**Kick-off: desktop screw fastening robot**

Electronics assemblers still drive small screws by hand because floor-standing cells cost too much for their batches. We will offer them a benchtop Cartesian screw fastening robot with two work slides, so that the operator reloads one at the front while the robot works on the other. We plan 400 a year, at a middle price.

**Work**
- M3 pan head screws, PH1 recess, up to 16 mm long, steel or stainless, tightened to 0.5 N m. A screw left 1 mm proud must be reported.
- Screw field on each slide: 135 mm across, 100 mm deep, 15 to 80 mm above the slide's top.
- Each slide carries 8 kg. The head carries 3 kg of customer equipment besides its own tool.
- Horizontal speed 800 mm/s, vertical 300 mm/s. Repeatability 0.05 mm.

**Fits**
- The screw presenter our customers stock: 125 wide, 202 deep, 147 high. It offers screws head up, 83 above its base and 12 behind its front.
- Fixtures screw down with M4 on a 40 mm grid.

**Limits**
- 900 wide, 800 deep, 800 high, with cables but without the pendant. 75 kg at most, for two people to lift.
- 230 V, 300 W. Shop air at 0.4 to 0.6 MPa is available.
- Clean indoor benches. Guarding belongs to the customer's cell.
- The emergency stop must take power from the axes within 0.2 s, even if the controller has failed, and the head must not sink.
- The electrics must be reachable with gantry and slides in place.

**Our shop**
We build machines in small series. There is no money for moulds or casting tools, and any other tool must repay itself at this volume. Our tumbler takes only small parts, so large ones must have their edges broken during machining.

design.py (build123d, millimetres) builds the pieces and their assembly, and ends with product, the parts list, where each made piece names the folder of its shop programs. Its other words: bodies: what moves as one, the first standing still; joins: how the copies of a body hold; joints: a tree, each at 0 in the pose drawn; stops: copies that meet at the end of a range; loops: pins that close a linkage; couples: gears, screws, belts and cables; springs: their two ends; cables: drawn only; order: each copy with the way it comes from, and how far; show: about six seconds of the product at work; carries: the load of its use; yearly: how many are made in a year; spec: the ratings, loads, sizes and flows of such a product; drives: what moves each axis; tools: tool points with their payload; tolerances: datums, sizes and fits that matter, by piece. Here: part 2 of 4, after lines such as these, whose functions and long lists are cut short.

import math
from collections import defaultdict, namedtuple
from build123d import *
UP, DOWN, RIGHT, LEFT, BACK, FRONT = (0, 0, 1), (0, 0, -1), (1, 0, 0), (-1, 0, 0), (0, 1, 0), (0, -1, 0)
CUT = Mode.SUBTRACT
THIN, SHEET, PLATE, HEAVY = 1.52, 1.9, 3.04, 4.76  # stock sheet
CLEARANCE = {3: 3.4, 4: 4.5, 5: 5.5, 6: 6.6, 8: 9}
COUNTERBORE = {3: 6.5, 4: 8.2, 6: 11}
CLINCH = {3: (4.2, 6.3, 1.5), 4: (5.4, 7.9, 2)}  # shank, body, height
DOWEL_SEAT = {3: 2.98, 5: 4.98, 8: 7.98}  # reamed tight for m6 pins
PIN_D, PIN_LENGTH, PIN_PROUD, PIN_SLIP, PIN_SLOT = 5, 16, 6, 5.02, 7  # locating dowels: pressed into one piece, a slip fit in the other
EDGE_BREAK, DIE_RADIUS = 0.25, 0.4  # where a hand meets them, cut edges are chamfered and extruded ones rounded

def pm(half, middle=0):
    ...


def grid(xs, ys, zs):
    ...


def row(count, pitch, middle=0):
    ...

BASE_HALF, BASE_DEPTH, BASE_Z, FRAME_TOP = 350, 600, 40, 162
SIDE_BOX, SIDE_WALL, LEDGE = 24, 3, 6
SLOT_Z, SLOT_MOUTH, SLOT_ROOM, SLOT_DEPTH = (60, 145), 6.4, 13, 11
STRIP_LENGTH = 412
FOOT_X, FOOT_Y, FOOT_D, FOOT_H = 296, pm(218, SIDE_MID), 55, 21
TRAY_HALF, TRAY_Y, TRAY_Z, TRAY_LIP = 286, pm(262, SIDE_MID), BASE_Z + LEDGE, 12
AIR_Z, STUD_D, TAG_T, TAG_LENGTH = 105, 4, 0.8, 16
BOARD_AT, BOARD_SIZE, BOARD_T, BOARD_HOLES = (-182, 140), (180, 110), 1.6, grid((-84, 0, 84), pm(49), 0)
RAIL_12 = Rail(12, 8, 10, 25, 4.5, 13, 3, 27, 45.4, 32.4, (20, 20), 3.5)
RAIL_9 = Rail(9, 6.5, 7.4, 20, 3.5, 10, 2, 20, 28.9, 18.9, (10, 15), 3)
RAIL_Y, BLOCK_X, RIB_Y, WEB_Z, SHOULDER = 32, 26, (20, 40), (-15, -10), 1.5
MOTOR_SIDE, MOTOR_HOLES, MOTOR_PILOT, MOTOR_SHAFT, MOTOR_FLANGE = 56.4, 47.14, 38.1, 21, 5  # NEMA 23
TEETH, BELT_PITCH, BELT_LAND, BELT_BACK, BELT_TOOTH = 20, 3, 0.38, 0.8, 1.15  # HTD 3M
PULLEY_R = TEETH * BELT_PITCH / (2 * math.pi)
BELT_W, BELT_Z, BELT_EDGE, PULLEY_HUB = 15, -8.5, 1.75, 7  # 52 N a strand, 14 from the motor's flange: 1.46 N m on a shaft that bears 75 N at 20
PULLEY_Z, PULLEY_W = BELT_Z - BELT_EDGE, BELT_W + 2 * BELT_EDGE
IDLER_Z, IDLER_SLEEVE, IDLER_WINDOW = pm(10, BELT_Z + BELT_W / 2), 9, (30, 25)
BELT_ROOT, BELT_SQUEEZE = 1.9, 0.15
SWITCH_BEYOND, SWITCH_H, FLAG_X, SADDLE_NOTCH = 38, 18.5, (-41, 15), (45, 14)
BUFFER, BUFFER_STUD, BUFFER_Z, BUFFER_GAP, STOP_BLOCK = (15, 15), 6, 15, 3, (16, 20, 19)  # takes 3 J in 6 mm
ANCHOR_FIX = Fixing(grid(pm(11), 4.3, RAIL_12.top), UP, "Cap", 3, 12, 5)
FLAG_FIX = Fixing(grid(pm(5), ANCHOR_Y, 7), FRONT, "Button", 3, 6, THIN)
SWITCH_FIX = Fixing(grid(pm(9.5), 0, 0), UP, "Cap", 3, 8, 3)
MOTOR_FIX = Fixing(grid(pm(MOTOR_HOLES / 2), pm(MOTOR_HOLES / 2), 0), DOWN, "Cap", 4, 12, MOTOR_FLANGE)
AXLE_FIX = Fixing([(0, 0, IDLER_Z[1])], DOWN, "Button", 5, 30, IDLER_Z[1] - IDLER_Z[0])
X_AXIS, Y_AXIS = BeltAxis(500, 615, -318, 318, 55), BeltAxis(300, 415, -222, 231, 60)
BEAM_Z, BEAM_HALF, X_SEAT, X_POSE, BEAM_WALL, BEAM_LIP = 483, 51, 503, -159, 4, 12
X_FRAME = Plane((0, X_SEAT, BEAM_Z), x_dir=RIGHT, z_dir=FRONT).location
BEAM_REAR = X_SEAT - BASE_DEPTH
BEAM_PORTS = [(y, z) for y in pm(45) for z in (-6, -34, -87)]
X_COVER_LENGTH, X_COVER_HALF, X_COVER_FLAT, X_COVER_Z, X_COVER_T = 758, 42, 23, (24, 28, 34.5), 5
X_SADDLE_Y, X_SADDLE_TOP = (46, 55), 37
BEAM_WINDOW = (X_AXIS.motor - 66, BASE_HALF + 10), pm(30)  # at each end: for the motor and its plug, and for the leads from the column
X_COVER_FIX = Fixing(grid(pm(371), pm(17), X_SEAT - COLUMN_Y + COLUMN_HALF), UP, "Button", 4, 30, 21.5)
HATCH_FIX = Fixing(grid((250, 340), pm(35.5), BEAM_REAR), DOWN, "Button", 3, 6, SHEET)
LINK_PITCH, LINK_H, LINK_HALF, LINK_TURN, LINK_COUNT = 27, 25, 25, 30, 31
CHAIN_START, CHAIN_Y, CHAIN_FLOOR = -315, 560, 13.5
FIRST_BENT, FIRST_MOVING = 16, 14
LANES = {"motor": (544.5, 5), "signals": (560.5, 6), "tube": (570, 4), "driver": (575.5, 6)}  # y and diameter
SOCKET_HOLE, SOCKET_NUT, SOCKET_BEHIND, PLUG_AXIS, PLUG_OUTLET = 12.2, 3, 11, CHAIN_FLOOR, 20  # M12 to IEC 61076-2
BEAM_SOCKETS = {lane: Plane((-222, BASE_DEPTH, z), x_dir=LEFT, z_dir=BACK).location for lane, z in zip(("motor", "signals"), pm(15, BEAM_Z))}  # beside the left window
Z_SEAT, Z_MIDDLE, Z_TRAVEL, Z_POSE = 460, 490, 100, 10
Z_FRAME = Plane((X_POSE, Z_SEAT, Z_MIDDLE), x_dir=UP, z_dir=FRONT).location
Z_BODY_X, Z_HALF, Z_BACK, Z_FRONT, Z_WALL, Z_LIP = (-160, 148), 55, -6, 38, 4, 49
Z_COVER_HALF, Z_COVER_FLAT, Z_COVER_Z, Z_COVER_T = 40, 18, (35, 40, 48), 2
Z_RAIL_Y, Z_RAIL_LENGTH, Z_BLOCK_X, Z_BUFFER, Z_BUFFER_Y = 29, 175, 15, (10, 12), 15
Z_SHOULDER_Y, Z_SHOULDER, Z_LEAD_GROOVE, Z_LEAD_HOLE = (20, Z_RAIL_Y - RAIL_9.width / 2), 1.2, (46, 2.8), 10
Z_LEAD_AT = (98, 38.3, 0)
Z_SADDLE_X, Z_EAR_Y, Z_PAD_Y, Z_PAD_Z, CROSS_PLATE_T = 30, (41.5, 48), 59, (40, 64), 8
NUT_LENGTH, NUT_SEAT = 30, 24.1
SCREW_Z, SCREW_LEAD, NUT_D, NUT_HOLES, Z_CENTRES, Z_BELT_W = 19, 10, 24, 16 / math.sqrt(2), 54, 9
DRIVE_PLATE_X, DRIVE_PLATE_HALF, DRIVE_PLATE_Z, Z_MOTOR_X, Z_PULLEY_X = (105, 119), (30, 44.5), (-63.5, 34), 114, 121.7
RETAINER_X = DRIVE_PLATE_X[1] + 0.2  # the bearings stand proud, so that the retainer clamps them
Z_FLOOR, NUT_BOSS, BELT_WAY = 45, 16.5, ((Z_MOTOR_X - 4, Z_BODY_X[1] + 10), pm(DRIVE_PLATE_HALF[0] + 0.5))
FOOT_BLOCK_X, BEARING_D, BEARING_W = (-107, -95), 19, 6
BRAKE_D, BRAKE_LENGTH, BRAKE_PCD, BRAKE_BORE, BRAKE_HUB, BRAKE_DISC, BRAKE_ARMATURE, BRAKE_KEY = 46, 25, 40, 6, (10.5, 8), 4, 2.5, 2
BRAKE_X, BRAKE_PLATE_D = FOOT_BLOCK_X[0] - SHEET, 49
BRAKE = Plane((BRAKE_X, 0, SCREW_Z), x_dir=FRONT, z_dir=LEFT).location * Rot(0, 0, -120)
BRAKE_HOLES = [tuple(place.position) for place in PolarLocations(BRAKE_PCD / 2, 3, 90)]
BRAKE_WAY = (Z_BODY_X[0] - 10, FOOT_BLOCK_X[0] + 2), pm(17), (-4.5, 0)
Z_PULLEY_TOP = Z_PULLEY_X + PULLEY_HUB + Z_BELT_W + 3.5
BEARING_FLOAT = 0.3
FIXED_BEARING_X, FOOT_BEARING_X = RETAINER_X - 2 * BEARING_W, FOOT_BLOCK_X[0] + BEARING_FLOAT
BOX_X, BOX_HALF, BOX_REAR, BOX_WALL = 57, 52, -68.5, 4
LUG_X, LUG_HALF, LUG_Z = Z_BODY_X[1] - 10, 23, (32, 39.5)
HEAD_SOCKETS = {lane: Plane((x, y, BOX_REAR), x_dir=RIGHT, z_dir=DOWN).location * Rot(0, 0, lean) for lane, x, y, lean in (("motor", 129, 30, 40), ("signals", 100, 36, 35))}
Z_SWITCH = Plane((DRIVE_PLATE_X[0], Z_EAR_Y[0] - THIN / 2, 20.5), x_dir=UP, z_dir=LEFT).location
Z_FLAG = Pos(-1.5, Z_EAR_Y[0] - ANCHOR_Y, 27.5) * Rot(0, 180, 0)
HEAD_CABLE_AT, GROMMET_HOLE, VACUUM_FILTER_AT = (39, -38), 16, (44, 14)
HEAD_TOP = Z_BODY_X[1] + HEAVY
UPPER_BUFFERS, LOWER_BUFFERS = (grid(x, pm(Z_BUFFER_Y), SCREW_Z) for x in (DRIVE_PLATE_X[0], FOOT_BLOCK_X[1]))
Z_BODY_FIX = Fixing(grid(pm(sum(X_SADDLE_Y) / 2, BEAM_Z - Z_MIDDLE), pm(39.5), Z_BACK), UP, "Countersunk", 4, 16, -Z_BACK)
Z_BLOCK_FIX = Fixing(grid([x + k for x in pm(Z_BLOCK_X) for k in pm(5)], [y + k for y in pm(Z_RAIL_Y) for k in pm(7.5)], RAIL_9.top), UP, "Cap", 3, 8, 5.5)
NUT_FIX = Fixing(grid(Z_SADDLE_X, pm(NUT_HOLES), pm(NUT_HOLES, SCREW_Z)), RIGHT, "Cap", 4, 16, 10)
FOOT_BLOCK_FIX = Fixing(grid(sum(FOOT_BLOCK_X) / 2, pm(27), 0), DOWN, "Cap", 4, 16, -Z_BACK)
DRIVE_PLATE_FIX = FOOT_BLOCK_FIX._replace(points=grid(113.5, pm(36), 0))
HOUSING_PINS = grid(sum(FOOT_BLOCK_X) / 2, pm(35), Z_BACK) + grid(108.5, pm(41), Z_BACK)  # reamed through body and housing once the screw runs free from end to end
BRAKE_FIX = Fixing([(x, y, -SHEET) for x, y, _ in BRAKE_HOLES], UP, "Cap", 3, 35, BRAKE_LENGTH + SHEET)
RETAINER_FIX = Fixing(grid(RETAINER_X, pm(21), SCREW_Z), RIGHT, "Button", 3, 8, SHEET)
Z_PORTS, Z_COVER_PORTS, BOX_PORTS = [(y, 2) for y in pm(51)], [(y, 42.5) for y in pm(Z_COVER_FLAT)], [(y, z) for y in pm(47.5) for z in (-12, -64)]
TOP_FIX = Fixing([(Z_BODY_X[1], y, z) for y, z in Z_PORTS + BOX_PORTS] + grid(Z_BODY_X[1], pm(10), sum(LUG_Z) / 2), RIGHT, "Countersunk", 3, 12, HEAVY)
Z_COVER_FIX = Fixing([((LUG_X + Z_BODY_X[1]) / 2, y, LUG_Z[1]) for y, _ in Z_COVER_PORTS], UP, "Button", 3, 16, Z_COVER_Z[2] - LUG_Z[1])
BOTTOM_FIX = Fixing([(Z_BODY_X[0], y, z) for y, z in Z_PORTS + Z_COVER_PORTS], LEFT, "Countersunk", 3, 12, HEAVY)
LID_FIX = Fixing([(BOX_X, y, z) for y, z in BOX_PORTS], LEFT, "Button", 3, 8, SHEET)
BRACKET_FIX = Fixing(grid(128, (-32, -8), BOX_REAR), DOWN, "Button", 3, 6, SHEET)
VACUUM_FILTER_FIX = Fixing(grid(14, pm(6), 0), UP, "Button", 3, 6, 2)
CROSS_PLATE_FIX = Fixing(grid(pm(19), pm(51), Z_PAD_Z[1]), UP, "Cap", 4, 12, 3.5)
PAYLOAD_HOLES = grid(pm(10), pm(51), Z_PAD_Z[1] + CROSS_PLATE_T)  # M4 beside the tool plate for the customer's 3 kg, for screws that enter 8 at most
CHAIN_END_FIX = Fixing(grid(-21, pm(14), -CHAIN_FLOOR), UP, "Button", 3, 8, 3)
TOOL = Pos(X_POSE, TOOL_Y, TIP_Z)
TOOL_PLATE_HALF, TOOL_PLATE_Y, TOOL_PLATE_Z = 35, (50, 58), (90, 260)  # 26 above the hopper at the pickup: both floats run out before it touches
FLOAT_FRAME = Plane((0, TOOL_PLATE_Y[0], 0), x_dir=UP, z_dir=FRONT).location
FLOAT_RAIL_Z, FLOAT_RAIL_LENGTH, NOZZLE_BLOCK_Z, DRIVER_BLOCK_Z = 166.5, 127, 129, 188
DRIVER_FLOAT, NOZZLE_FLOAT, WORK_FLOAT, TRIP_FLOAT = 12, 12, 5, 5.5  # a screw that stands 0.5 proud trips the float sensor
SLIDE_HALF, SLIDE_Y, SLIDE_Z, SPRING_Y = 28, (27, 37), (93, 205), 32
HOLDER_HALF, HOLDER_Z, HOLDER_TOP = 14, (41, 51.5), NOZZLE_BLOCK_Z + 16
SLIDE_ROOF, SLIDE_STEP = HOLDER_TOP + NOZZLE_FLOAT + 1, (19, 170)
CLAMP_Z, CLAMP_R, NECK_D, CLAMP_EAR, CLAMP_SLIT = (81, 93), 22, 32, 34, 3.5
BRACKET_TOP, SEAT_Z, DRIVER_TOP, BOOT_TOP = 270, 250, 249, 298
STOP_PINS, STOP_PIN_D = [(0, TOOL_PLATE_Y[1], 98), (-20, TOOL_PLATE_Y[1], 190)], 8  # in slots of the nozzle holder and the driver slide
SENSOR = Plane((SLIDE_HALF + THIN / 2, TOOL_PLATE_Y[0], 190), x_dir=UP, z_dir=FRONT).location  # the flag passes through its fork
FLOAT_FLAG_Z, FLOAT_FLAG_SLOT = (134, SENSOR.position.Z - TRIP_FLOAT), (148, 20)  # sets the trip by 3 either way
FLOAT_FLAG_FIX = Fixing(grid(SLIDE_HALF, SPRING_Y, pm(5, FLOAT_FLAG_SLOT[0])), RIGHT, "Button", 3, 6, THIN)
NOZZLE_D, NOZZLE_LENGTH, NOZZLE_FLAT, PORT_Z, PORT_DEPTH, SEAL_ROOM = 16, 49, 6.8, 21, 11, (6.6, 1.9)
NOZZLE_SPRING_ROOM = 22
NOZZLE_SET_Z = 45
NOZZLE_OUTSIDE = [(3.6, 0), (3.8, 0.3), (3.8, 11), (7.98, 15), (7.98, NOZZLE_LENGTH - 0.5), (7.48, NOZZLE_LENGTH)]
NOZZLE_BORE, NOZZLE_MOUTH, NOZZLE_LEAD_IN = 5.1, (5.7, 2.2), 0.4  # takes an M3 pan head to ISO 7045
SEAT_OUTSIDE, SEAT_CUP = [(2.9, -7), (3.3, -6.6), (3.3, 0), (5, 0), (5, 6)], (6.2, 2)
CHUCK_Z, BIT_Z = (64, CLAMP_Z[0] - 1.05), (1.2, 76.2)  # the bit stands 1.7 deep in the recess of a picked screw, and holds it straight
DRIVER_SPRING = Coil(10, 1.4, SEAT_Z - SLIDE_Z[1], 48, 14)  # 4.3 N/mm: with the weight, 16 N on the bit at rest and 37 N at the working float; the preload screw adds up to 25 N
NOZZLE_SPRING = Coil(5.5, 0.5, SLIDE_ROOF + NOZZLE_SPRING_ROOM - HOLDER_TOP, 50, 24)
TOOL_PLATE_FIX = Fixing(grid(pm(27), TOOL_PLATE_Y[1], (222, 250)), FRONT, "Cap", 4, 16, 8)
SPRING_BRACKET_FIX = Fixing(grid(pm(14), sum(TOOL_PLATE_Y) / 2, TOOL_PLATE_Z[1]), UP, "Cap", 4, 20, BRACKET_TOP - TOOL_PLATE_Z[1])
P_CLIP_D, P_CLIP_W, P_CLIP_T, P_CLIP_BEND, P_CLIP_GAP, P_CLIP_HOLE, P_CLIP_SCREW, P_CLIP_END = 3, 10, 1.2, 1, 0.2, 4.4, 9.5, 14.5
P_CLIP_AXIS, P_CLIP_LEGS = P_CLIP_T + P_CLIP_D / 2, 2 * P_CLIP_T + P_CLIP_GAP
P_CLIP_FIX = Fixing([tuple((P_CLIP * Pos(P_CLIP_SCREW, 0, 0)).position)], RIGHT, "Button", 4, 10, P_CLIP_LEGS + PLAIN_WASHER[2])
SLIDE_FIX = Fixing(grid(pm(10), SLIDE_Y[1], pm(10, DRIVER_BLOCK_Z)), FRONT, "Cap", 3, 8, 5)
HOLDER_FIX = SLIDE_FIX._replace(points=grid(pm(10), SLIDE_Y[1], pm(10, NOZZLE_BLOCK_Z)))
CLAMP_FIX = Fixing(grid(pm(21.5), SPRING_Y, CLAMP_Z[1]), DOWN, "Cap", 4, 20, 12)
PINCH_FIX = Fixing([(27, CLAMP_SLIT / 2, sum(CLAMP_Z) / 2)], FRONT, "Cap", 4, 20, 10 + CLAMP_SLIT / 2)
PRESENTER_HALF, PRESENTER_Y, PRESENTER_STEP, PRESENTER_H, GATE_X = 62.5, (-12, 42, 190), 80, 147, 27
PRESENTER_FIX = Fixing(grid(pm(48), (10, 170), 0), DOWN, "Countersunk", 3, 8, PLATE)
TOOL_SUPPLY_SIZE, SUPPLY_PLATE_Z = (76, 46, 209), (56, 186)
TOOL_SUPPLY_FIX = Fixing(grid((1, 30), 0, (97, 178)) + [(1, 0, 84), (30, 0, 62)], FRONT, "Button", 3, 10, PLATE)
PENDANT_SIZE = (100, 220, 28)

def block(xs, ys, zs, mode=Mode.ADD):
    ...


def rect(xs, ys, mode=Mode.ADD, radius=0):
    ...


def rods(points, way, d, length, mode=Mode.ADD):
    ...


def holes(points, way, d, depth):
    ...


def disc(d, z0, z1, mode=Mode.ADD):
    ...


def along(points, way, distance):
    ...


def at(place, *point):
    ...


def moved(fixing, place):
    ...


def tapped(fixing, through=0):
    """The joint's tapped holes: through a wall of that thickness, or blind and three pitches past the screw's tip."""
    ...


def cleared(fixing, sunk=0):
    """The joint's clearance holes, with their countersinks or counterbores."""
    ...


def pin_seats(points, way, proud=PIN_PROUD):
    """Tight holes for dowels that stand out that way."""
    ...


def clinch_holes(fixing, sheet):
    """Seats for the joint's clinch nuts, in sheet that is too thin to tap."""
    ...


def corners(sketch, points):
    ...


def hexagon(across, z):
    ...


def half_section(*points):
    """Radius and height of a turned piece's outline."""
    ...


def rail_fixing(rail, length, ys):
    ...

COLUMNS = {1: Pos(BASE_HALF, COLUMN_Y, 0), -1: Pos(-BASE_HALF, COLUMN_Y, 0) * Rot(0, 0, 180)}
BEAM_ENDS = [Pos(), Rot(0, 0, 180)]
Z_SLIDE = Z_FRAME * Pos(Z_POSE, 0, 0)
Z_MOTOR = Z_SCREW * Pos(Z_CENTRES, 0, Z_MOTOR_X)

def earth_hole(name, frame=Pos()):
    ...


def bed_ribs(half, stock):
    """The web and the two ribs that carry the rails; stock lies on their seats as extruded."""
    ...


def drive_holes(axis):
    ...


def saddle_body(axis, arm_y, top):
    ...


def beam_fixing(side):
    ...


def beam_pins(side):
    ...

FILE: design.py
def beam_section(stock=0):
    inside = BEAM_HALF - BEAM_WALL
    with BuildSketch() as section:
        rect(pm(BEAM_HALF), (BEAM_REAR, BEAM_LIP), radius=1)
        rect(pm(inside), (BEAM_REAR + BEAM_WALL, BEAM_LIP), CUT)
        bed_ribs(inside, stock)
        for y, z in BEAM_PORTS:
            rect(pm(5.5, y), pm(5, z), radius=2)
        for s in (-1, 1):
            rect((s * 39.5, s * inside), (BEAM_REAR + BEAM_WALL, BEAM_PORTS[2][1]))
            rect((s * RIB_Y[1], s * inside), pm(5, BEAM_PORTS[0][1]))
    return section.sketch


def make_beam():
    with BuildPart() as beam:
        extrude(Plane.YZ * beam_section(), BASE_HALF, both=True)
        drive_holes(X_AXIS)
        with BuildSketch(Plane.XY.offset(BEAM_REAR)):
            rect(*BEAM_WINDOW, radius=6)
            mirror(about=Plane.YZ)
        extrude(amount=BEAM_WALL, mode=CUT)
        holes([(X_FRAME.inverse() * place).position for place in BEAM_SOCKETS.values()], UP, SOCKET_HOLE, BEAM_WALL)
        earth_hole("beam", X_FRAME)
        for end in BEAM_ENDS:
            tapped(moved(HATCH_FIX, end), BEAM_WALL)
        tapped(moved(CHAIN_END_FIX, X_FRAME.inverse() * CHAIN_ENDS[0]), BEAM_WALL)
        for side, column in COLUMNS.items():
            tapped(moved(beam_fixing(side), X_FRAME.inverse() * column))
            pin_seats([at(X_FRAME.inverse() * column, *p) for p in beam_pins(side)], (side, 0, 0))
    return beam.part


def make_beam_hatch():
    with BuildPart() as hatch:
        with BuildSketch(Plane.XY.offset(BEAM_REAR)):
            rect((BEAM_WINDOW[0][0] - 10, BASE_HALF - 1), pm(42), radius=3)
        extrude(amount=-SHEET)
        cleared(HATCH_FIX)
    return hatch.part


def crown(half, flat, heights, mode=Mode.ADD):
    """A cover's outline: a flat middle that falls away in two arcs to upright edges."""
    low, edge, top = heights
    with BuildSketch(mode=Mode.PRIVATE) as shape:
        with BuildLine():
            Polyline((-half, edge), (-half, low), (half, low), (half, edge))
            Line((flat, top), (-flat, top))
            for s in (-1, 1):
                TangentArc((s * flat, top), (s * half, edge), tangent=(s, 0))
        make_face()
    add(shape.sketch, mode=mode)


def cover_section(half, flat, heights, wall, ports=()):
    with BuildSketch() as section:
        crown(half, flat, heights)
        crown(half - wall, flat, (heights[0], heights[1] - 0.7 * wall, heights[2] - wall), CUT)
        for y, z in ports:
            rect(pm(3, y), (z - 3, heights[2] - 0.5), radius=1)
    return section.sketch


def x_cover_section():
    with BuildSketch() as section:
        add(cover_section(X_COVER_HALF, X_COVER_FLAT, X_COVER_Z, X_COVER_T))
        fillet(section.vertices().group_by(Axis.Y)[0], DIE_RADIUS)
    return section.sketch


def make_x_cover():
    with BuildPart() as cover:
        extrude(Plane.YZ * x_cover_section(), X_COVER_LENGTH / 2, both=True)
        cleared(X_COVER_FIX)
    return cover.part


def make_cover_spacer():
    x, _, z = X_COVER_FIX.points[-1]
    with BuildPart() as spacer:
        block(pm(7, x), pm(X_COVER_FLAT), (z, X_COVER_Z[2] - X_COVER_T))
        cleared(X_COVER_FIX)
    return spacer.part


def make_x_saddle():
    with BuildPart() as saddle:
        saddle_body(X_AXIS, X_SADDLE_Y, X_SADDLE_TOP)
        tapped(moved(Z_BODY_FIX, (X_FRAME * Pos(X_POSE, 0, 0)).inverse() * Z_FRAME))
    return saddle.part


def chain_bends(travel=0):
    """The angle at each pin of the cable chain, with the head so far from its drawn place."""
    first = FIRST_BENT + travel / (2 * LINK_PITCH)
    return [LINK_TURN * max(0, min(1, k + 1 - first, first + 180 / LINK_TURN - k)) for k in range(LINK_COUNT)]


def chain_links():
    place, places = Pos(CHAIN_START - LINK_PITCH, CHAIN_Y, BEAM_Z + BEAM_HALF + CHAIN_FLOOR), []
    for bend in chain_bends():
        place = place * Pos(LINK_PITCH, 0, 0) * Rot(0, -bend, 0)
        places.append(place)
    return places


LINKS = chain_links()
CHAIN_ENDS = [LINKS[1], Pos(LINKS[-1].position)]


# ---- Z unit

def z_body_section(stock=0):
    with BuildSketch() as section:
        rect(pm(Z_HALF), (Z_BACK, Z_FRONT), radius=1.5)
        rect(pm(Z_HALF - Z_WALL), (6, Z_FRONT - Z_WALL), CUT)
        rect(pm(Z_FLOOR), (stock, Z_FRONT), CUT)
        rect(pm(Z_LIP), (10, Z_FRONT), CUT)
        rect((Z_SHOULDER_Y[0] - stock, Z_SHOULDER_Y[1] + stock), (0, Z_SHOULDER))  # the master rail's datum
        with Locations(*[(y, z) for y in pm(Z_HALF) for z in (12, 24)]):
            Circle(1.2, mode=CUT)
        with Locations(Z_LEAD_GROOVE):
            Circle(1.6, mode=CUT)  # grips the brake's lead
    return section.sketch


def make_z_body():
    with BuildPart() as body:
        extrude(Plane.YZ.offset(Z_BODY_X[0]) * z_body_section(), Z_BODY_X[1] - Z_BODY_X[0])
        with BuildSketch(Plane.XY.offset(Z_BACK)):
            rect(*BELT_WAY, radius=4)
        extrude(amount=-Z_BACK, mode=CUT)
        tapped(rail_fixing(RAIL_9, Z_RAIL_LENGTH, pm(Z_RAIL_Y)), -Z_BACK)
        for s in (-1, 1):
            block((s * Z_RAIL_LENGTH / 2, Z_BODY_X[s > 0]), Z_SHOULDER_Y, (0, Z_SHOULDER), CUT)
        with BuildSketch():
            rect(*BRAKE_WAY[:2], radius=4.2)
        extrude(amount=BRAKE_WAY[2][0], mode=CUT)
        holes([Z_LEAD_AT], DOWN, Z_LEAD_HOLE, -Z_BACK)
        holes(HOUSING_PINS, UP, DOWEL_SEAT[3], -Z_BACK)
        holes([(BEAM_Z - Z_MIDDLE + y, x, 0) for x, y, _ in ANCHOR_FIX.points], DOWN, COUNTERBORE[3], -Z_BACK)  # a key's way to the X belt's anchor
        for fixing in (Z_BODY_FIX, DRIVE_PLATE_FIX, FOOT_BLOCK_FIX):
            cleared(fixing)
        tapped(TOP_FIX)
        tapped(BOTTOM_FIX)
    return body.part


def z_cover_section():
    return cover_section(Z_COVER_HALF, Z_COVER_FLAT, Z_COVER_Z, Z_COVER_T, Z_COVER_PORTS)


def make_z_cover():
    with BuildPart() as cover:
        extrude(Plane.YZ.offset(Z_BODY_X[0]) * z_cover_section(), Z_BODY_X[1] - Z_BODY_X[0], dir=RIGHT)
        cleared(Z_COVER_FIX)
        tapped(BOTTOM_FIX)
    return cover.part


def make_cover_lug():
    with BuildPart() as lug:  # under the top plate, for the cover's two front screws
        block((LUG_X, Z_BODY_X[1]), pm(LUG_HALF), LUG_Z)
        tapped(TOP_FIX, Z_BODY_X[1] - LUG_X)
        tapped(Z_COVER_FIX)
    return lug.part


def z_end_outline():
    crown(Z_COVER_HALF, Z_COVER_FLAT, Z_COVER_Z)
    rect(pm(Z_HALF), (Z_BACK, Z_FRONT), radius=1.5)


def make_z_bottom_plate():
    with BuildPart() as plate:
        with BuildSketch(Plane.YZ.offset(Z_BODY_X[0])):
            z_end_outline()
        extrude(amount=-HEAVY)
        cleared(BOTTOM_FIX)
    return plate.part


VACUUM_FILTER = Pos(at(Z_FRAME, HEAD_TOP, *VACUUM_FILTER_AT))


def make_z_top_plate():
    with BuildPart() as plate:
        with BuildSketch(Plane.YZ.offset(Z_BODY_X[1])):
            z_end_outline()
            rect(pm(BOX_HALF), (BOX_REAR, 0), radius=2)
            with Locations(HEAD_CABLE_AT):
                Circle(GROMMET_HOLE / 2, mode=CUT)
        extrude(amount=HEAVY)
        cleared(TOP_FIX)
        tapped(moved(VACUUM_FILTER_FIX, Z_FRAME.inverse() * VACUUM_FILTER), HEAVY)
    return plate.part


def motor_box_section():
    with BuildSketch() as section:
        rect(pm(BOX_HALF), (BOX_REAR, Z_BACK - 0.2))
        fillet(section.vertices().group_by(Axis.Y)[0], 2)
        rect(pm(BOX_HALF - 3), (BOX_REAR + BOX_WALL, 0), CUT)
        for y, z in BOX_PORTS:
            rect(pm(3.5, y), pm(3.5, z), radius=1)
        with Locations(*[(y, z) for y in pm(BOX_HALF) for z in row(3, 15, -36)]):
            Circle(1.2, mode=CUT)
    return section.sketch


def make_motor_box():
    with BuildPart() as box:
        extrude(Plane.YZ.offset(BOX_X) * motor_box_section(), Z_BODY_X[1] - BOX_X)
        tapped(TOP_FIX)
        tapped(LID_FIX)
        tapped(BRACKET_FIX, BOX_WALL)
        holes([place.position for place in HEAD_SOCKETS.values()], UP, SOCKET_HOLE, BOX_WALL)
    return box.part


def make_motor_box_lid():
    with BuildPart() as lid:
        with BuildSketch(Plane.YZ.offset(BOX_X)):
            rect(pm(BOX_HALF), (BOX_REAR, Z_BACK - 0.2), radius=2)
            with Locations((0, -36)), GridLocations(10, 1, 8, 1):
                SlotOverall(36, 4, rotation=90, mode=CUT)
        extrude(amount=-SHEET)
        cleared(LID_FIX)
    return lid.part


SHELF_X = CHAIN_ENDS[1].position.Z - CHAIN_FLOOR - Z_MIDDLE
SHELF_FIX = moved(CHAIN_END_FIX, Z_FRAME.inverse() * CHAIN_ENDS[1])
CHAIN_BRACKET_Y = (-40, 0)
CHAIN_BRACKET_LINE = [(121, BOX_REAR - SHEET / 2), (SHELF_X - SHEET / 2, BOX_REAR - SHEET / 2), (SHELF_X - SHEET / 2, Z_SEAT - CHAIN_Y - LINK_HALF)]


def make_chain_bracket():
    with BuildPart() as bracket:
        with BuildSketch(Plane.XZ.offset(-sum(CHAIN_BRACKET_Y) / 2)):
            with BuildLine():
                FilletPolyline(*CHAIN_BRACKET_LINE, radius=1.5 * SHEET)
            trace(line_width=SHEET)
        extrude(amount=(CHAIN_BRACKET_Y[1] - CHAIN_BRACKET_Y[0]) / 2, both=True)
        cleared(BRACKET_FIX)
        clinch_holes(SHELF_FIX, SHEET)
    return bracket.part


def z_saddle_section(stock=0):
    web = (RAIL_9.top - stock, RAIL_9.top + Z_BLOCK_FIX.grip)
    with BuildSketch() as section:
        rect(pm(Z_EAR_Y[1]), web)
        rect(pm(NUT_BOSS), pm(16, SCREW_Z), radius=1)
        for s in (-1, 1):
            rect((s * Z_EAR_Y[0], s * Z_EAR_Y[1]), (web[0], Z_PAD_Z[0]))
            rect((s * Z_EAR_Y[0], s * Z_PAD_Y), (Z_PAD_Z[0], Z_PAD_Z[1] + stock))
        with Locations((0, SCREW_Z)):
            Circle(NUT_D / 2 - 0.75, mode=CUT)
    return section.sketch


def make_z_saddle():
    with BuildPart() as saddle:
        extrude(Plane.YZ * z_saddle_section(), Z_SADDLE_X, both=True)
        cleared(Z_BLOCK_FIX)
        tapped(NUT_FIX)
        tapped(CROSS_PLATE_FIX)
        tapped(moved(FLAG_FIX, Z_FLAG), Z_EAR_Y[1] - Z_EAR_Y[0])
        holes(moved(FLAG_FIX, Z_FLAG).points, FRONT, 5.5, 2 * Z_EAR_Y[1])  # way for the driver
        holes([(Z_SADDLE_X, 0, SCREW_Z)], LEFT, NUT_SEAT, NUT_LENGTH + 1)
    return saddle.part


def make_z_drive_plate():
    narrow, wide = DRIVE_PLATE_HALF
    with BuildPart() as plate:
        block(DRIVE_PLATE_X, pm(wide), (0, DRIVE_PLATE_Z[1]))
        block((Z_MOTOR_X, DRIVE_PLATE_X[1]), pm(narrow), (DRIVE_PLATE_Z[0], 0))
        holes(grid(DRIVE_PLATE_X[0], pm(narrow), -3.5), RIGHT, 7, 14)  # corner reliefs
        holes([(RETAINER_X, 0, SCREW_Z)], LEFT, BEARING_D, 2 * BEARING_W)
        holes([(DRIVE_PLATE_X[0], 0, SCREW_Z)], RIGHT, BEARING_D - 3, 3)
        holes([Z_MOTOR.position], RIGHT, MOTOR_PILOT + 1, 5)  # room to tighten the belt
        chamfer([e for e in plate.edges().filter_by(GeomType.CIRCLE).group_by(Axis.X)[-1] if e.is_closed], 0.3)
        tapped(moved(MOTOR_FIX, Z_MOTOR), 5)
        tapped(DRIVE_PLATE_FIX)
        holes(HOUSING_PINS, UP, DOWEL_SEAT[3], 13.5)
        tapped(RETAINER_FIX)
        holes(UPPER_BUFFERS, RIGHT, 4, BUFFER_STUD + 2)
        tapped(moved(SWITCH_FIX, Z_SWITCH))
        holes([Z_SWITCH.position], RIGHT, CLEARANCE[4], 14)
    return plate.part


def make_bearing_retainer():
    with BuildPart() as plate:
        with BuildSketch(Plane.YZ.offset(RETAINER_X)):
            with Locations((0, SCREW_Z)):
                RectangleRounded(52, 26, 4)
                Circle((BEARING_D - 3) / 2, mode=CUT)
        extrude(amount=SHEET)
        cleared(RETAINER_FIX)
    return plate.part


def make_z_bearing_block():
    with BuildPart() as foot:  # the bearing floats between the bore's shoulder and the brake plate under it
        with BuildSketch(Plane.YZ.offset(FOOT_BLOCK_X[0])) as outline:
            rect(pm(40), (0, SCREW_Z + 10))
            rect(pm(8), (0, SCREW_Z + BRAKE_PLATE_D / 2))
            fillet(corners(outline, [(y, SCREW_Z + 10) for y in pm(8)]), 7)
        extrude(amount=FOOT_BLOCK_X[1] - FOOT_BLOCK_X[0])
        holes([(FOOT_BLOCK_X[0], 0, SCREW_Z)], RIGHT, BEARING_D, BEARING_W + 2 * BEARING_FLOAT)
        holes([(FOOT_BLOCK_X[0], 0, SCREW_Z)], RIGHT, BEARING_D - 3, 12)
        chamfer([e for e in foot.edges().filter_by(GeomType.CIRCLE).group_by(Axis.X)[0] if e.is_closed], 0.3)
        tapped(FOOT_BLOCK_FIX)
        tapped(moved(BRAKE_FIX, BRAKE), 12)
        holes(HOUSING_PINS, UP, DOWEL_SEAT[3], 13.5)
        holes(LOWER_BUFFERS, LEFT, 4, 12)
    return foot.part


def make_brake_plate():
    with BuildPart() as plate:  # the steel face that the brake's disc rubs on
        with BuildSketch(Plane.YZ.offset(BRAKE_X)):
            with Locations((0, SCREW_Z)):
                Circle(BRAKE_PCD / 2 - 2)
                with PolarLocations(BRAKE_PLATE_D / 4, 3, 90):
                    SlotOverall(BRAKE_PLATE_D / 2, BRAKE_PLATE_D - BRAKE_PCD)
                Circle(BRAKE_HUB[0] / 2 + 0.5, mode=CUT)
        extrude(amount=SHEET)
        cleared(moved(BRAKE_FIX, BRAKE))
    return plate.part


def make_cross_plate():
    with BuildPart() as plate:
        with BuildSketch(Plane.XY.offset(Z_PAD_Z[1])):
            rect(pm(Z_SADDLE_X), pm(Z_PAD_Y), radius=1)
        extrude(amount=CROSS_PLATE_T)
        cleared(CROSS_PLATE_FIX, 5)
        holes(PAYLOAD_HOLES, DOWN, 4, CROSS_PLATE_T)
        tapped(moved(TOOL_PLATE_FIX, Z_SLIDE.inverse() * TOOL), CROSS_PLATE_T)
    return plate.part


# ---- Floating tool

FLOAT_RAIL = FLOAT_FRAME * Pos(FLOAT_RAIL_Z, 0, 0)


def make_tool_plate():
    with BuildPart() as plate:
        with BuildSketch(Plane.XZ.offset(-TOOL_PLATE_Y[1])) as outline:
            rect(pm(TOOL_PLATE_HALF), TOOL_PLATE_Z)
            fillet(outline.vertices().group_by(Axis.Y)[0], 3)
        extrude(amount=TOOL_PLATE_FIX.grip)
        cleared(TOOL_PLATE_FIX)
        tapped(moved(rail_fixing(RAIL_12, FLOAT_RAIL_LENGTH, 0), FLOAT_RAIL), TOOL_PLATE_FIX.grip)
        tapped(SPRING_BRACKET_FIX)
        tapped(moved(SWITCH_FIX, SENSOR), TOOL_PLATE_FIX.grip)
        holes(STOP_PINS, FRONT, DOWEL_SEAT[STOP_PIN_D], TOOL_PLATE_FIX.grip)
    return plate.part


def make_spring_bracket():
    with BuildPart() as bracket:
        with BuildSketch(Plane.XY.offset(TOOL_PLATE_Z[1])) as outline:
            rect(pm(TOOL_PLATE_HALF), (SPRING_Y - 7.5, TOOL_PLATE_Y[1] - 0.2))
            fillet(outline.vertices().group_by(Axis.Y)[0], 4)
        extrude(amount=BRACKET_TOP - TOOL_PLATE_Z[1])
        cleared(SPRING_BRACKET_FIX)
        holes([(0, SPRING_Y, BRACKET_TOP)], DOWN, 6, 10)
        tapped(P_CLIP_FIX)
    return bracket.part


def stop_slot(pin, travel):
    """The slot whose ends meet the tool plate's pin and end a float."""
    with BuildSketch(Plane.XZ.offset(-SLIDE_Y[1])) as slot:
        with Locations((pin[0], pin[2] - travel / 2)):
            SlotOverall(travel + STOP_PIN_D, STOP_PIN_D + 0.6, rotation=90)
    extrude(slot.sketch, SLIDE_Y[1] - SLIDE_Y[0], mode=CUT)


def make_driver_slide():
    with BuildPart() as slide:
        with BuildSketch(Plane.XZ.offset(-SLIDE_Y[1])):
            rect(pm(SLIDE_HALF), SLIDE_Z)
            rect(pm(HOLDER_HALF + 1), (0, SLIDE_ROOF), CUT)
            with Locations(*[(x, SLIDE_ROOF - 2) for x in pm(HOLDER_HALF - 1)]):
                Circle(3.5, mode=CUT)  # corner reliefs
            rect((SLIDE_STEP[0], 2 * SLIDE_HALF), (SLIDE_STEP[1], SEAT_Z), CUT, 3.5)  # room for the float sensor
        extrude(amount=SLIDE_Y[1] - SLIDE_Y[0])
        stop_slot(STOP_PINS[1], DRIVER_FLOAT)
        cleared(SLIDE_FIX, 5)
        tapped(CLAMP_FIX)
        tapped(FLOAT_FLAG_FIX)
        holes([(0, SPRING_Y, SLIDE_ROOF)], UP, 6.5, NOZZLE_SPRING_ROOM)
        holes([(0, SPRING_Y, SLIDE_Z[1])], DOWN, DOWEL_SEAT[PIN_D], 10)
    return slide.part


def make_float_flag():
    with BuildPart() as flag:
        with BuildSketch(Plane.YZ.offset(SLIDE_HALF)):
            rect(SLIDE_Y, FLOAT_FLAG_Z, radius=1)
            with Locations((SPRING_Y, FLOAT_FLAG_SLOT[0])):
                SlotOverall(FLOAT_FLAG_SLOT[1], CLEARANCE[3], rotation=90, mode=CUT)
        extrude(amount=THIN)
    return flag.part


def make_driver_clamp():
    with BuildPart() as clamp:
        with BuildSketch(Plane.XY.offset(CLAMP_Z[0])) as outline:
            Polygon((-SLIDE_HALF, SLIDE_Y[1]), (-SLIDE_HALF, -6), (-12, -CLAMP_R), (10, -CLAMP_R), (CLAMP_R, -10), (CLAMP_EAR, -10), (CLAMP_EAR, 10), (SLIDE_HALF, 16), (SLIDE_HALF, SLIDE_Y[1]), align=None)
            fillet(corners(outline, [(-SLIDE_HALF, -6), (-12, -CLAMP_R), (10, -CLAMP_R)]), 12)
            fillet(corners(outline, [(CLAMP_R, -10), (SLIDE_HALF, 16)]), 3.5)
            rect(pm(HOLDER_HALF + 1), (SLIDE_Y[0] - 3.5, 50), CUT, 3.5)
            Circle(NECK_D / 2, mode=CUT)
            rect((0, CLAMP_EAR), pm(CLAMP_SLIT / 2), CUT)
        extrude(amount=CLAMP_Z[1] - CLAMP_Z[0])
        cleared(CLAMP_FIX)
        cleared(PINCH_FIX)
        tapped(PINCH_FIX)
    return clamp.part


def make_nozzle_holder():
    with BuildPart() as holder:
        with BuildSketch(Plane.XY.offset(HOLDER_Z[0])) as foot:
            rect(pm(HOLDER_HALF), (-12, SLIDE_Y[1]))
            fillet(foot.vertices().group_by(Axis.Y)[0], 6)
        extrude(amount=HOLDER_Z[1] - HOLDER_Z[0])
        block(pm(HOLDER_HALF), SLIDE_Y, (HOLDER_Z[1], HOLDER_TOP))
        fillet(holder.edges().filter_by(Axis.X).sort_by_distance((0, SLIDE_Y[0], HOLDER_Z[1]))[0], 3.5)
        stop_slot(STOP_PINS[0], NOZZLE_FLOAT)
        cleared(HOLDER_FIX, 5)
        disc(NOZZLE_D, HOLDER_Z[0], NOZZLE_LENGTH, CUT)
        disc(CLEARANCE[4], *HOLDER_Z, CUT)
        holes([(HOLDER_HALF, 0, NOZZLE_SET_Z)], LEFT, 4, 8)
        holes([(0, SPRING_Y, HOLDER_TOP)], DOWN, DOWEL_SEAT[3], 10)
    return holder.part

def make_nozzle():
    with BuildPart() as nozzle:
        revolve(half_section((0, 0), *NOZZLE_OUTSIDE, (0, NOZZLE_LENGTH)))
        disc(NOZZLE_BORE, 0, NOZZLE_LENGTH, CUT)
        disc(NOZZLE_MOUTH[0], 0, NOZZLE_MOUTH[1], CUT)
        chamfer(nozzle.edges().filter_by(GeomType.CIRCLE).group_by(Axis.Z)[0].sort_by(SortBy.RADIUS)[0], NOZZLE_LEAD_IN)
        disc(SEAL_ROOM[0], NOZZLE_LENGTH - SEAL_ROOM[1], NOZZLE_LENGTH, CUT)
        block(pm(8), (-NOZZLE_D, -NOZZLE_FLAT), (0, PORT_Z + 6), CUT)
        holes([(0, -NOZZLE_FLAT, PORT_Z)], BACK, 5, PORT_DEPTH)
    return nozzle.part


def make_spring_seat():
    with BuildPart() as seat:
        revolve(half_section((0, SEAT_OUTSIDE[0][1]), *SEAT_OUTSIDE, (0, SEAT_OUTSIDE[-1][1])))
        holes([(0, 0, SEAT_OUTSIDE[-1][1])], DOWN, *SEAT_CUP)
    return seat.part


def coil(spring):
    with BuildPart() as tube:
        disc(spring.outer, 0, spring.fitted)
        disc(spring.outer - 2 * spring.wire, 0, spring.fitted, CUT)
    return tube.part


def make_driver_spring():
    return coil(DRIVER_SPRING)


def make_nozzle_spring():
    return coil(NOZZLE_SPRING)


def make_controller_board():
    with BuildPart() as board:
        with BuildSketch():
            Rectangle(*BOARD_SIZE)
        extrude(amount=BOARD_T)
        holes(BOARD_HOLES, UP, 3.2, BOARD_T)
    return board.part


# ---- Standard parts

def make_screw(kind, size, length):
    r, key = size / 2, {"Cap": {3: 2.5, 4: 3, 5: 4, 6: 5}, "Set": {4: 2, 6: 3}}.get(kind, {3: 2, 4: 2.5, 5: 3})[size]
    cap = {3: 2.75, 4: 3.5, 5: 4.25, 6: 5}[size]
    head = {"Cap": [(r, 0), (cap, 0), (cap, 0.9 * size), (0.9 * cap, size)], "Set": [(r, 0)], "Countersunk": [(r, -0.62 * size), (1.12 * size, 0)],
            "Button": [(r, 0), (0.95 * size, 0), (0.95 * size, 0.1 * size), (0.75 * size, 0.36 * size), (0.42 * size, 0.55 * size)]}[kind]
    with BuildPart() as screw:
        revolve(half_section((0, -length), (0.8 * r, -length), (r, 0.2 * r - length), *head, (0, head[-1][1])))
        extrude(hexagon(key, head[-1][1]), -0.45 * size, mode=CUT)
    return screw.part


def make_nut(d, across, height):
    with BuildPart() as nut:
        extrude(hexagon(across, 0), height)
        disc(d, 0, height, CUT)
    return nut.part


def make_ring(bore, outside, width):
    with BuildPart() as ring:
        disc(outside, 0, width)
        disc(bore, 0, width, CUT)
    return ring.part


def make_clinch_nut(size):
    shank, body, height = CLINCH[size]
    with BuildPart() as nut:
        disc(shank, -0.9, 0)
        disc(body, 0, height)
        disc(size, -0.9, height, CUT)
    return nut.part


def make_stud():
    with BuildPart() as stud:
        disc(STUD_D, 0, 10)
        chamfer(stud.edges().group_by(Axis.Z)[-1], 0.4)
    return stud.part


def make_nylon_nut():
    with BuildPart() as nut:
        extrude(hexagon(7, 0), 3.2)
        disc(6.2, 0, 5)
        disc(4, 0, 5, CUT)
    return nut.part


def make_dowel(d, length):
    with BuildPart() as pin:
        disc(d, 0, length)
        chamfer(pin.edges().filter_by(GeomType.CIRCLE), d / 10)
    return pin.part


def make_o_ring():
    with BuildPart() as ring:
        Torus(2.75, 0.75)
    return ring.part


def make_slot_nut():
    with BuildPart() as nut:
        block((-SIDE_WALL - 6, -SIDE_WALL), pm(10), pm(SLOT_ROOM / 2 - 0.2))
        holes([(0, 0, 0)], LEFT, 6, SLOT_DEPTH)
    return nut.part


def make_slot_strip():
    with BuildPart() as strip:
        block((-SIDE_WALL, -0.8), (0, STRIP_LENGTH), pm(SLOT_MOUTH / 2))
        block((-SIDE_WALL - 1, -SIDE_WALL), (0, STRIP_LENGTH), pm(SLOT_MOUTH / 2 + 0.4))
        block((-SIDE_WALL - 1, -1.6), (0, STRIP_LENGTH), pm(SLOT_MOUTH / 2 - 0.7), CUT)
    return strip.part


def make_foot():
    with BuildPart() as foot:
        revolve(half_section((0, 0), (FOOT_D / 2, 0), (FOOT_D / 2, 7), (15, FOOT_H), (0, FOOT_H)))
        fillet(foot.edges().filter_by(GeomType.CIRCLE).sort_by(Axis.Z)[1:], 4)
        extrude(hexagon(13, FOOT_H), 5)
        disc(8, FOOT_H, TRAY_Z + 12)
    return foot.part


def make_buffer(d, length):
    with BuildPart() as buffer:
        disc(d, 0, length)
        disc(4, -BUFFER_STUD, 0)
    return buffer.part


def make_grommet(hole, panel):
    with BuildPart() as grommet:
        disc(hole, -panel, 0)
        disc(hole + 3, 0, 1.5)
        disc(hole + 3, -panel - 1.5, -panel)
        disc(hole - 3, -panel - 1.5, 1.5, CUT)
    return grommet.part


def make_p_clip():
    """Its screw closes the gap between the legs, and so draws the loop tight on the lead."""
    loop, bend, upper = (P_CLIP_D + P_CLIP_T) / 2, P_CLIP_BEND + P_CLIP_T / 2, P_CLIP_LEGS - P_CLIP_T / 2
    fall = math.degrees(math.asin((P_CLIP_AXIS - upper - bend) / (loop + bend)))
    bend_x = (loop + bend) * math.cos(math.radians(fall))
    with BuildPart() as clip:
        with BuildLine(Plane.XZ) as band:
            Line((P_CLIP_END, P_CLIP_T / 2), (0, P_CLIP_T / 2))
            CenterArc((0, P_CLIP_AXIS), loop, -90, -270 - fall)
            CenterArc((bend_x, upper + bend), bend, 180 - fall, 90 + fall)
            Line((bend_x, upper), (P_CLIP_END, upper))
        with BuildSketch(Plane((P_CLIP_END, 0, P_CLIP_T / 2), x_dir=BACK, z_dir=LEFT)):
            Rectangle(P_CLIP_W, P_CLIP_T)
        sweep(path=band.line)
        holes([(P_CLIP_SCREW, 0, P_CLIP_LEGS)], DOWN, P_CLIP_HOLE, P_CLIP_LEGS)
        fillet(clip.edges().filter_by(Axis.Z).group_by(Axis.X)[-1], 4)
    return clip.part


def make_gland():
    with BuildPart() as gland:
        revolve(half_section((3.25, -8), (6, -8), (6, 5.5), (8.4, 5.5), (8.4, 16), (6, 22), (3.25, 22)))
        extrude(hexagon(15, 0), 3.5)
        disc(6.5, -8, 22, CUT)
    return gland.part


# ---- Bought drive parts

def rail_section(rail, play):
    w, n, h = rail.width / 2 + play, rail.waist / 2 + play, rail.height
    with BuildSketch(Plane.YZ) as section:
        Polygon((0, 0), (w, 0), (w, h * 0.45), (n, h * 0.58), (n, h * 0.68), (w, h * 0.8), (w, h + play), (0, h + play), align=None)
        mirror(about=Plane.YZ)
    return section.sketch


def make_rail(rail, length):
    fixing = rail_fixing(rail, length, 0)
    with BuildPart() as bar:
        extrude(rail_section(rail, 0), length / 2, both=True)
        holes(fixing.points, UP, 3.5, rail.height)
        holes(along(fixing.points, UP, fixing.grip), UP, 6, rail.sink)
    return bar.part


def make_rail_block(rail):
    with BuildPart() as carriage:
        block(pm(rail.steel_l / 2), pm(rail.block_w / 2), (rail.gap, rail.top))
        block(pm(rail.block_l / 2), pm(rail.block_w / 2 - 0.4), (rail.gap, rail.top - 0.5))
        extrude(rail_section(rail, 0.05), rail.block_l, both=True, mode=CUT)
        holes(grid(pm(rail.holes[0] / 2), pm(rail.holes[1] / 2), rail.top), DOWN, 3, rail.deep)
    return carriage.part


def make_motor(length):
    with BuildPart() as motor:
        block(pm(MOTOR_SIDE / 2), pm(MOTOR_SIDE / 2), (-length, 0))
        chamfer(motor.edges().filter_by(Axis.Z), 2)
        with BuildSketch(Plane.XY.offset(-MOTOR_FLANGE)):
            with PolarLocations(MOTOR_HOLES / math.sqrt(2) + 10, 4, 45):
                SlotCenterToCenter(20, 9.6)
        extrude(amount=-length, mode=CUT)
        disc(MOTOR_PILOT, 0, 1.6)
        block((-MOTOR_SIDE / 2 - 6, -MOTOR_SIDE / 2), pm(8), (2 - length, 12 - length))  # lead socket
        holes(MOTOR_FIX.points, DOWN, 5.1, MOTOR_FLANGE)
        disc(8.1, -20, 1.6, CUT)
    return motor.part


def make_motor_shaft():
    with BuildPart() as shaft:
        disc(8, -19.9, MOTOR_SHAFT)
        chamfer(shaft.edges().group_by(Axis.Z)[-1], 0.5)
        block((3.5, 4), pm(4), (3, MOTOR_SHAFT), CUT)
    return shaft.part


def toothed_wheel(belt_width, z, bore):
    low, high = z + 1, z + belt_width + 2 * BELT_EDGE - 1
    with BuildSketch(Plane.XY.offset(low)) as teeth:
        Circle(PULLEY_R - BELT_LAND)
        with PolarLocations(PULLEY_R - BELT_LAND, TEETH, 180 / TEETH):
            Polygon((0.2, 1.1), (-1.28, 0.6), (-1.28, -0.6), (0.2, -1.1), align=None, mode=CUT)
    extrude(teeth.sketch, high - low)
    disc(23, z, low)
    disc(23, high, high + 1)
    disc(bore, 0, high + 1, CUT)


def make_axis_pulley():
    with BuildPart() as pulley:
        toothed_wheel(BELT_W, 0, 8)
        holes([(0, 0, PULLEY_W / 2)], RIGHT, 4, 10)
    return pulley.part


def make_z_pulley():
    with BuildPart() as pulley:
        disc(18, 0, PULLEY_HUB)
        toothed_wheel(Z_BELT_W, PULLEY_HUB, 8)
        holes([(0, 0, PULLEY_HUB / 2)], RIGHT, 4, 9)
    return pulley.part


def make_idler():
    with BuildPart() as idler:
        toothed_wheel(BELT_W, 0, IDLER_SLEEVE + 0.1)
    return idler.part


def make_idler_sleeve():
    with BuildPart() as sleeve:
        disc(IDLER_SLEEVE, *IDLER_Z)
        disc(IDLER_SLEEVE + 1.5, IDLER_Z[0], PULLEY_Z - 0.05)
        disc(IDLER_SLEEVE + 1.5, PULLEY_Z + PULLEY_W + 0.05, IDLER_Z[1])
        disc(AXLE_FIX.size + 0.1, *IDLER_Z, CUT)
    return sleeve.part


def make_belt(centres, width):
    half_turn = TEETH * BELT_PITCH / 2

    def point(s, depth):
        lap, s = divmod(s, centres + half_turn)
        r, turn = PULLEY_R - BELT_LAND - depth, max(0, s - centres) / PULLEY_R
        x, y = min(s, centres) + r * math.sin(turn), r * math.cos(turn)
        return (centres - x, -y) if lap else (x, y)

    tooth = ((-BELT_ROOT / 2, 0), (-0.5, BELT_TOOTH), (0.5, BELT_TOOTH), (BELT_ROOT / 2, 0))
    with BuildPart() as belt:
        with BuildSketch():
            with Locations((centres / 2, 0)):
                SlotCenterToCenter(centres, 2 * (PULLEY_R + BELT_BACK))
            Polygon(*[point((k + 0.5) * BELT_PITCH + s, depth) for k in range(2 * centres // BELT_PITCH + TEETH) for s, depth in tooth][::-1], align=None, mode=CUT)
        extrude(amount=width)
    return belt.part


def make_ball_screw():
    with BuildPart() as screw:
        disc(8, FOOT_BEARING_X - 0.5, Z_PULLEY_TOP + 5)
        chamfer(screw.edges().filter_by(GeomType.CIRCLE), 0.5)
        disc(10.5, FOOT_BEARING_X + BEARING_W, FIXED_BEARING_X)
        disc(12, FOOT_BLOCK_X[1] + 2, DRIVE_PLATE_X[0] - 2)
        block((3.5, 4), pm(4), (Z_PULLEY_X, Z_PULLEY_X + PULLEY_HUB), CUT)
        disc(BRAKE_BORE, BRAKE_X - BRAKE_HUB[1] - 2, FOOT_BEARING_X)
        chamfer(screw.edges().group_by(Axis.Z)[0], 0.5)
        add(make_brake_key(), mode=CUT)
    return screw.part


def make_brake_key():
    with BuildPart() as key:  # DIN 6885 A
        with BuildSketch(Plane.YZ.offset(BRAKE_BORE / 2 - 1.2)):
            with Locations((0, BRAKE_X - BRAKE_HUB[1] / 2)):
                SlotOverall(BRAKE_HUB[1], BRAKE_KEY, rotation=90)
        extrude(amount=BRAKE_KEY)
    return key.part


def make_brake():
    with BuildPart() as body:
        disc(BRAKE_D, BRAKE_DISC + BRAKE_ARMATURE + 0.1, BRAKE_LENGTH)
        chamfer(body.edges().group_by(Axis.Z)[-1], 0.5)
        rods(BRAKE_HOLES, UP, 5, BRAKE_LENGTH / 2)
        disc(BRAKE_HUB[0] + 1, 0, BRAKE_LENGTH, CUT)
        holes(BRAKE_HOLES, UP, 3.2, BRAKE_LENGTH)
    return body.part


def make_brake_armature():
    with BuildPart() as armature:
        disc(BRAKE_D - 1, BRAKE_DISC, BRAKE_DISC + BRAKE_ARMATURE)
        disc(BRAKE_HUB[0] + 1, 0, BRAKE_LENGTH, CUT)
        holes(BRAKE_HOLES, UP, 5.4, BRAKE_LENGTH)
    return armature.part


def make_brake_rotor():
    with BuildPart() as rotor:
        disc(33, 0, BRAKE_DISC)
        disc(BRAKE_HUB[0], 0, BRAKE_HUB[1])
        disc(BRAKE_BORE, 0, BRAKE_HUB[1], CUT)
        block(pm(BRAKE_KEY / 2), (0, BRAKE_BORE / 2 + 1), (0, BRAKE_HUB[1]), CUT)
    return rotor.part


def make_ball_nut():
    with BuildPart() as nut:
        with BuildSketch(Plane.YZ.offset(Z_SADDLE_X)):
            with Locations((0, SCREW_Z)):
                Circle(20)
                Rectangle(40, 30, mode=Mode.INTERSECT)
        extrude(amount=NUT_FIX.grip)
        rods([(Z_SADDLE_X, 0, SCREW_Z)], LEFT, NUT_D, NUT_LENGTH)
        holes([(-Z_SADDLE_X, 0, SCREW_Z)], RIGHT, 12.1, 80)
        cleared(NUT_FIX)
    return nut.part


def chain_cheeks(x, reach, inner):
    """One end of a link: outer cheeks with eyes, or inner cheeks with pins."""
    for s in (-1, 1):
        y = s * (LINK_HALF - (5.2 if inner else 2.5))
        rods([(x, y, 0)], (0, s, 0), LINK_H, 2.5)
        block((x, x + reach), (y, y + s * 2.5), pm(LINK_H / 2))
        if inner:
            rods([(x, y, 0)], (0, s, 0), 6, 4.8)
        else:
            holes([(x, y, 0)], (0, s, 0), 6.2, 2.5)


def make_chain_link():
    with BuildPart() as link:
        chain_cheeks(0, LINK_PITCH / 2, False)
        chain_cheeks(LINK_PITCH, -LINK_PITCH / 2, True)
        for s in (-1, 1):
            block(pm(0.8, LINK_PITCH / 2), (s * (LINK_HALF - 5.2), s * LINK_HALF), pm(LINK_H / 2))
            block((5, LINK_PITCH - 5), pm(LINK_HALF - 5.5), (s * (LINK_H / 2 - 2.5), s * LINK_H / 2))
            block((LINK_PITCH / 2, LINK_PITCH - 5), pm(LINK_HALF - 5), (s * (LINK_H / 2 - 2.5), s * LINK_H / 2))
    return link.part


def make_chain_end(inner):
    with BuildPart() as end:
        chain_cheeks(0, -LINK_PITCH, inner)
        block((-LINK_PITCH, -LINK_PITCH / 2 - 1), pm(LINK_HALF), (-CHAIN_FLOOR, CHAIN_END_FIX.grip - CHAIN_FLOOR))
        block((-LINK_PITCH, 2.5 - LINK_PITCH), pm(LINK_HALF - 4), (-CHAIN_FLOOR, 7))  # strain relief comb
        for y, d in LANES.values():
            holes([(-LINK_PITCH, y - CHAIN_Y, 0)], RIGHT, d, 2.5)
            block((-LINK_PITCH, 2.5 - LINK_PITCH), pm(d / 3, y - CHAIN_Y), (0, 7), CUT)
        cleared(CHAIN_END_FIX)
    return end.part


# ---- Bought tool parts

def make_screwdriver():
    with BuildPart() as case:
        with BuildSketch(Plane.XZ):
            with BuildLine():
                grip = Spline((19.5, CLAMP_Z[1]), (20, 108), (19.5, 135), (21, 162), (22.5, 185), (22.5, 215), (21, 235), (17, 245))
                Polyline(grip @ 1, (9, 245), (9, DRIVER_TOP), (0, DRIVER_TOP), (0, CLAMP_Z[0] - 1), (NECK_D / 2, CLAMP_Z[0] - 1), (NECK_D / 2, CLAMP_Z[1]), grip @ 0)
            make_face()
        revolve()
        with BuildSketch(Plane.YZ):
            rect(pm(7), (165, 228), radius=5)  # reversing switch
        extrude(amount=25.5)
        with BuildSketch(Plane.XY.offset(112)):
            with PolarLocations(21, 12, 15):
                Rectangle(4, 1.5)
        extrude(amount=42, mode=CUT)
        holes(grid((-10, 1), -24, 185), BACK, 4.5, 8)
        holes([(-8, -24, 107)], BACK, 4.5, 9)  # case screws
    return case.part


def make_torque_ring():
    with BuildPart() as ring:
        with BuildSketch(Plane.XY.offset(CLAMP_Z[0] - 10)):
            Circle(13)
            with PolarLocations(13, 18):
                Circle(0.8, mode=CUT)
            Circle(6.05, mode=CUT)
        extrude(amount=9)
    return ring.part


def make_chuck():
    with BuildPart() as chuck:
        disc(12, *CHUCK_Z)
        disc(4, CHUCK_Z[0], BIT_Z[1], CUT)
        block((0.5, 3), pm(3), (BIT_Z[1] - 4, BIT_Z[1]))
        block((-3, -1.6), pm(3), (68, 70))  # ball latch
    return chuck.part


def make_bit():
    """4 mm half-moon shank, cross point."""
    with BuildPart() as bit:
        revolve(half_section((0, BIT_Z[0]), (0.5, BIT_Z[0]), (2, BIT_Z[0] + 3), (2, 68), (1.6, 68), (1.6, 70), (2, 70), (2, BIT_Z[1] - 1), (1.5, BIT_Z[1]), (0, BIT_Z[1])))
        block((0.5, 3), pm(3), (BIT_Z[1] - 4, BIT_Z[1]), CUT)
        with BuildSketch(Plane.XY.offset(BIT_Z[0])):
            with GridLocations(2.8, 2.8, 2, 2):
                Rectangle(2, 2)
        extrude(amount=5, mode=CUT)
    return bit.part


def make_elbow():
    with BuildPart() as elbow:
        disc(5, -4, 0)
        extrude(hexagon(8, 0), 4)
        disc(10, 4, 17.5)
        rods([(0, 0, 12)], RIGHT, 10.5, 16)
        rods([(16, 0, 12)], RIGHT, 9, 2.5)
        disc(2.5, -4, 13, CUT)
        holes([(0, 0, 12)], RIGHT, 2.4, 4)
        holes([(3.5, 0, 12)], RIGHT, 4, 15)
    return elbow.part


def make_vacuum_filter():
    with BuildPart() as unit:
        rods([(0, -16, 26)], BACK, 21, 32)
        fillet(unit.edges().filter_by(GeomType.CIRCLE), 2)
        rods([(0, -24, 26)], BACK, 11, 48)
        block(pm(6), pm(10), (0, 19))
        block((0, 19), pm(10), (0, VACUUM_FILTER_FIX.grip))
        holes([(0, -24, 26)], BACK, 4, 48)
        cleared(VACUUM_FILTER_FIX)
    return unit.part


def make_driver_plug():
    with BuildPart() as plug:
        revolve(half_section((3, DRIVER_TOP), (7.5, DRIVER_TOP), (7.5, 266), (6, 268), (4, BOOT_TOP), (3, BOOT_TOP)))
    return plug.part


def make_home_switch():
    with BuildPart() as switch:
        block(pm(13), pm(3.5), (0, SWITCH_FIX.grip))
        block(pm(3), pm(6.5), (0, SWITCH_H))
        block(pm(3), pm(2.5), (SWITCH_H - 9, SWITCH_H), CUT)
        cleared(SWITCH_FIX)
    return switch.part


def make_presenter():
    front, step, rear = PRESENTER_Y
    with BuildPart() as case:
        with BuildSketch(Plane.YZ) as side:
            Polygon((front, 3), (rear, 3), (rear, PRESENTER_H), (step, PRESENTER_H), (step, PRESENTER_STEP), (front, PRESENTER_STEP), align=None)
            fillet(side.vertices().group_by(Axis.Y)[-1], 4)
        extrude(amount=PRESENTER_HALF, both=True)
        fillet(case.edges().filter_by(Axis.Z).group_by(Axis.Y)[0], 3)
        rods(PRESENTER_FIX.points, UP, 14, 3)
        tapped(PRESENTER_FIX)
        block(pm(54), (step + 12, rear - 12), (PRESENTER_STEP, PRESENTER_H), CUT)  # hopper
        block(pm(57), (step + 9, rear - 9), (PRESENTER_H - 2, PRESENTER_H), CUT)
        block(pm(15), (front, front + 22), (PRESENTER_STEP - 41, PRESENTER_STEP), CUT)
        block(pm(12), (step, step + 12), (PRESENTER_STEP, PRESENTER_STEP + 14), CUT)
        with BuildSketch(Plane.XZ.offset(-step)):
            with Locations((GATE_X, PRESENTER_STEP + 24)):
                SlotOverall(28, 12, rotation=90)  # gate adjuster
        extrude(amount=2)
        rods(grid(GATE_X, step, pm(7, PRESENTER_STEP + 24)), FRONT, 6, 4)
        rods(grid(pm(48), step - 8, PRESENTER_STEP), UP, 7, 3)  # cover screws
        block(pm(PRESENTER_HALF), (front, front + 0.6), pm(0.4, 8), CUT)  # seams of the front cover
        for x in pm(41):
            block(pm(0.5, x), (front, front + 1), (PRESENTER_STEP - 8, PRESENTER_STEP), CUT)
        holes(grid(pm(16), front, 15), BACK, 7, 12)
    return case.part


def make_presenter_lid():
    with BuildPart() as lid:
        block(pm(56.5), (PRESENTER_Y[1] + 9.5, PRESENTER_Y[2] - 9.5), (PRESENTER_H - 2, PRESENTER_H))
    return lid.part


def make_presenter_separator():
    front, step, rear = PRESENTER_Y
    with BuildPart() as unit:
        block(pm(15), (front + 1, front + 22), (PRESENTER_STEP - 41, PRESENTER_STEP))
        block(pm(40), (front + 3, step - 1), (PRESENTER_STEP, PRESENTER_STEP + 1.5))
        rods([(0, 12, PRESENTER_STEP)], UP, 36, 3)
        block(pm(5), (30, rear - 20), (PRESENTER_STEP, PRESENTER_STEP + 3))  # feed rail
        block(pm(11), (step - 8, step + 12), (PRESENTER_STEP + 1.5, PRESENTER_STEP + 13))
        rods(grid(pm(30), (0, 30), PRESENTER_STEP), UP, 7, 4.5)
        block(pm(1.6), (30, rear - 20), (PRESENTER_STEP + 0.5, PRESENTER_STEP + 7), CUT)
        block(pm(4), (front, front + 6), (PRESENTER_STEP - 27, PRESENTER_STEP), CUT)
        holes([(0, 0, PRESENTER_STEP + 3), (12, 12, PRESENTER_STEP + 3), (-12, 12, PRESENTER_STEP + 3)], DOWN, 3.2, 20)
    return unit.part


def make_tool_supply():
    width, depth, height = TOOL_SUPPLY_SIZE
    with BuildPart() as case:
        block(pm(width / 2), (0, depth), (0, height))
        fillet(case.edges().filter_by(Axis.Y).group_by(Axis.Z)[-1], 8)
        rods([(width / 2, 12, height - 12)], RIGHT, 7, 4)
        tapped(TOOL_SUPPLY_FIX)
    return case.part


def make_pendant():
    width, length, height = PENDANT_SIZE
    with BuildPart() as case:
        with BuildSketch() as outline:
            Polygon((0, 0), (width / 2 - 6, 0), (width / 2 - 6, 120), (width / 2, 145), (width / 2, length), (0, length), align=None)
            mirror(about=Plane.YZ)
            fillet([v for v in outline.vertices() if abs(v.X) > 1], 14)
        extrude(amount=height)
        fillet(case.edges().filter_by(Plane.XY), 4)
        block(pm(38), (14, length - 14), (height - 1, height), CUT)
        rods([(18, 0, 13)], FRONT, 12, 12)
    return case.part


def make_pendant_keypad():
    _, length, height = PENDANT_SIZE
    with BuildPart() as pad:
        block(pm(37.5), (14.5, length - 14.5), (height - 1, height - 0.2))
        with BuildSketch(Plane.XY.offset(height - 0.2)):
            with Locations((0, 76)), GridLocations(14, 16, 5, 7):
                Rectangle(11, 12)
            rect(pm(36), (144, length - 17))
            rect(pm(33), (147, length - 20), CUT)
        extrude(amount=0.8)
    return pad.part


def make_ferrite():
    with BuildPart() as ferrite:
        disc(24, -16, 16)
        fillet(ferrite.edges().filter_by(GeomType.CIRCLE), 4)
        disc(11, -22, 22)
        disc(6, -22, 22, CUT)
    return ferrite.part
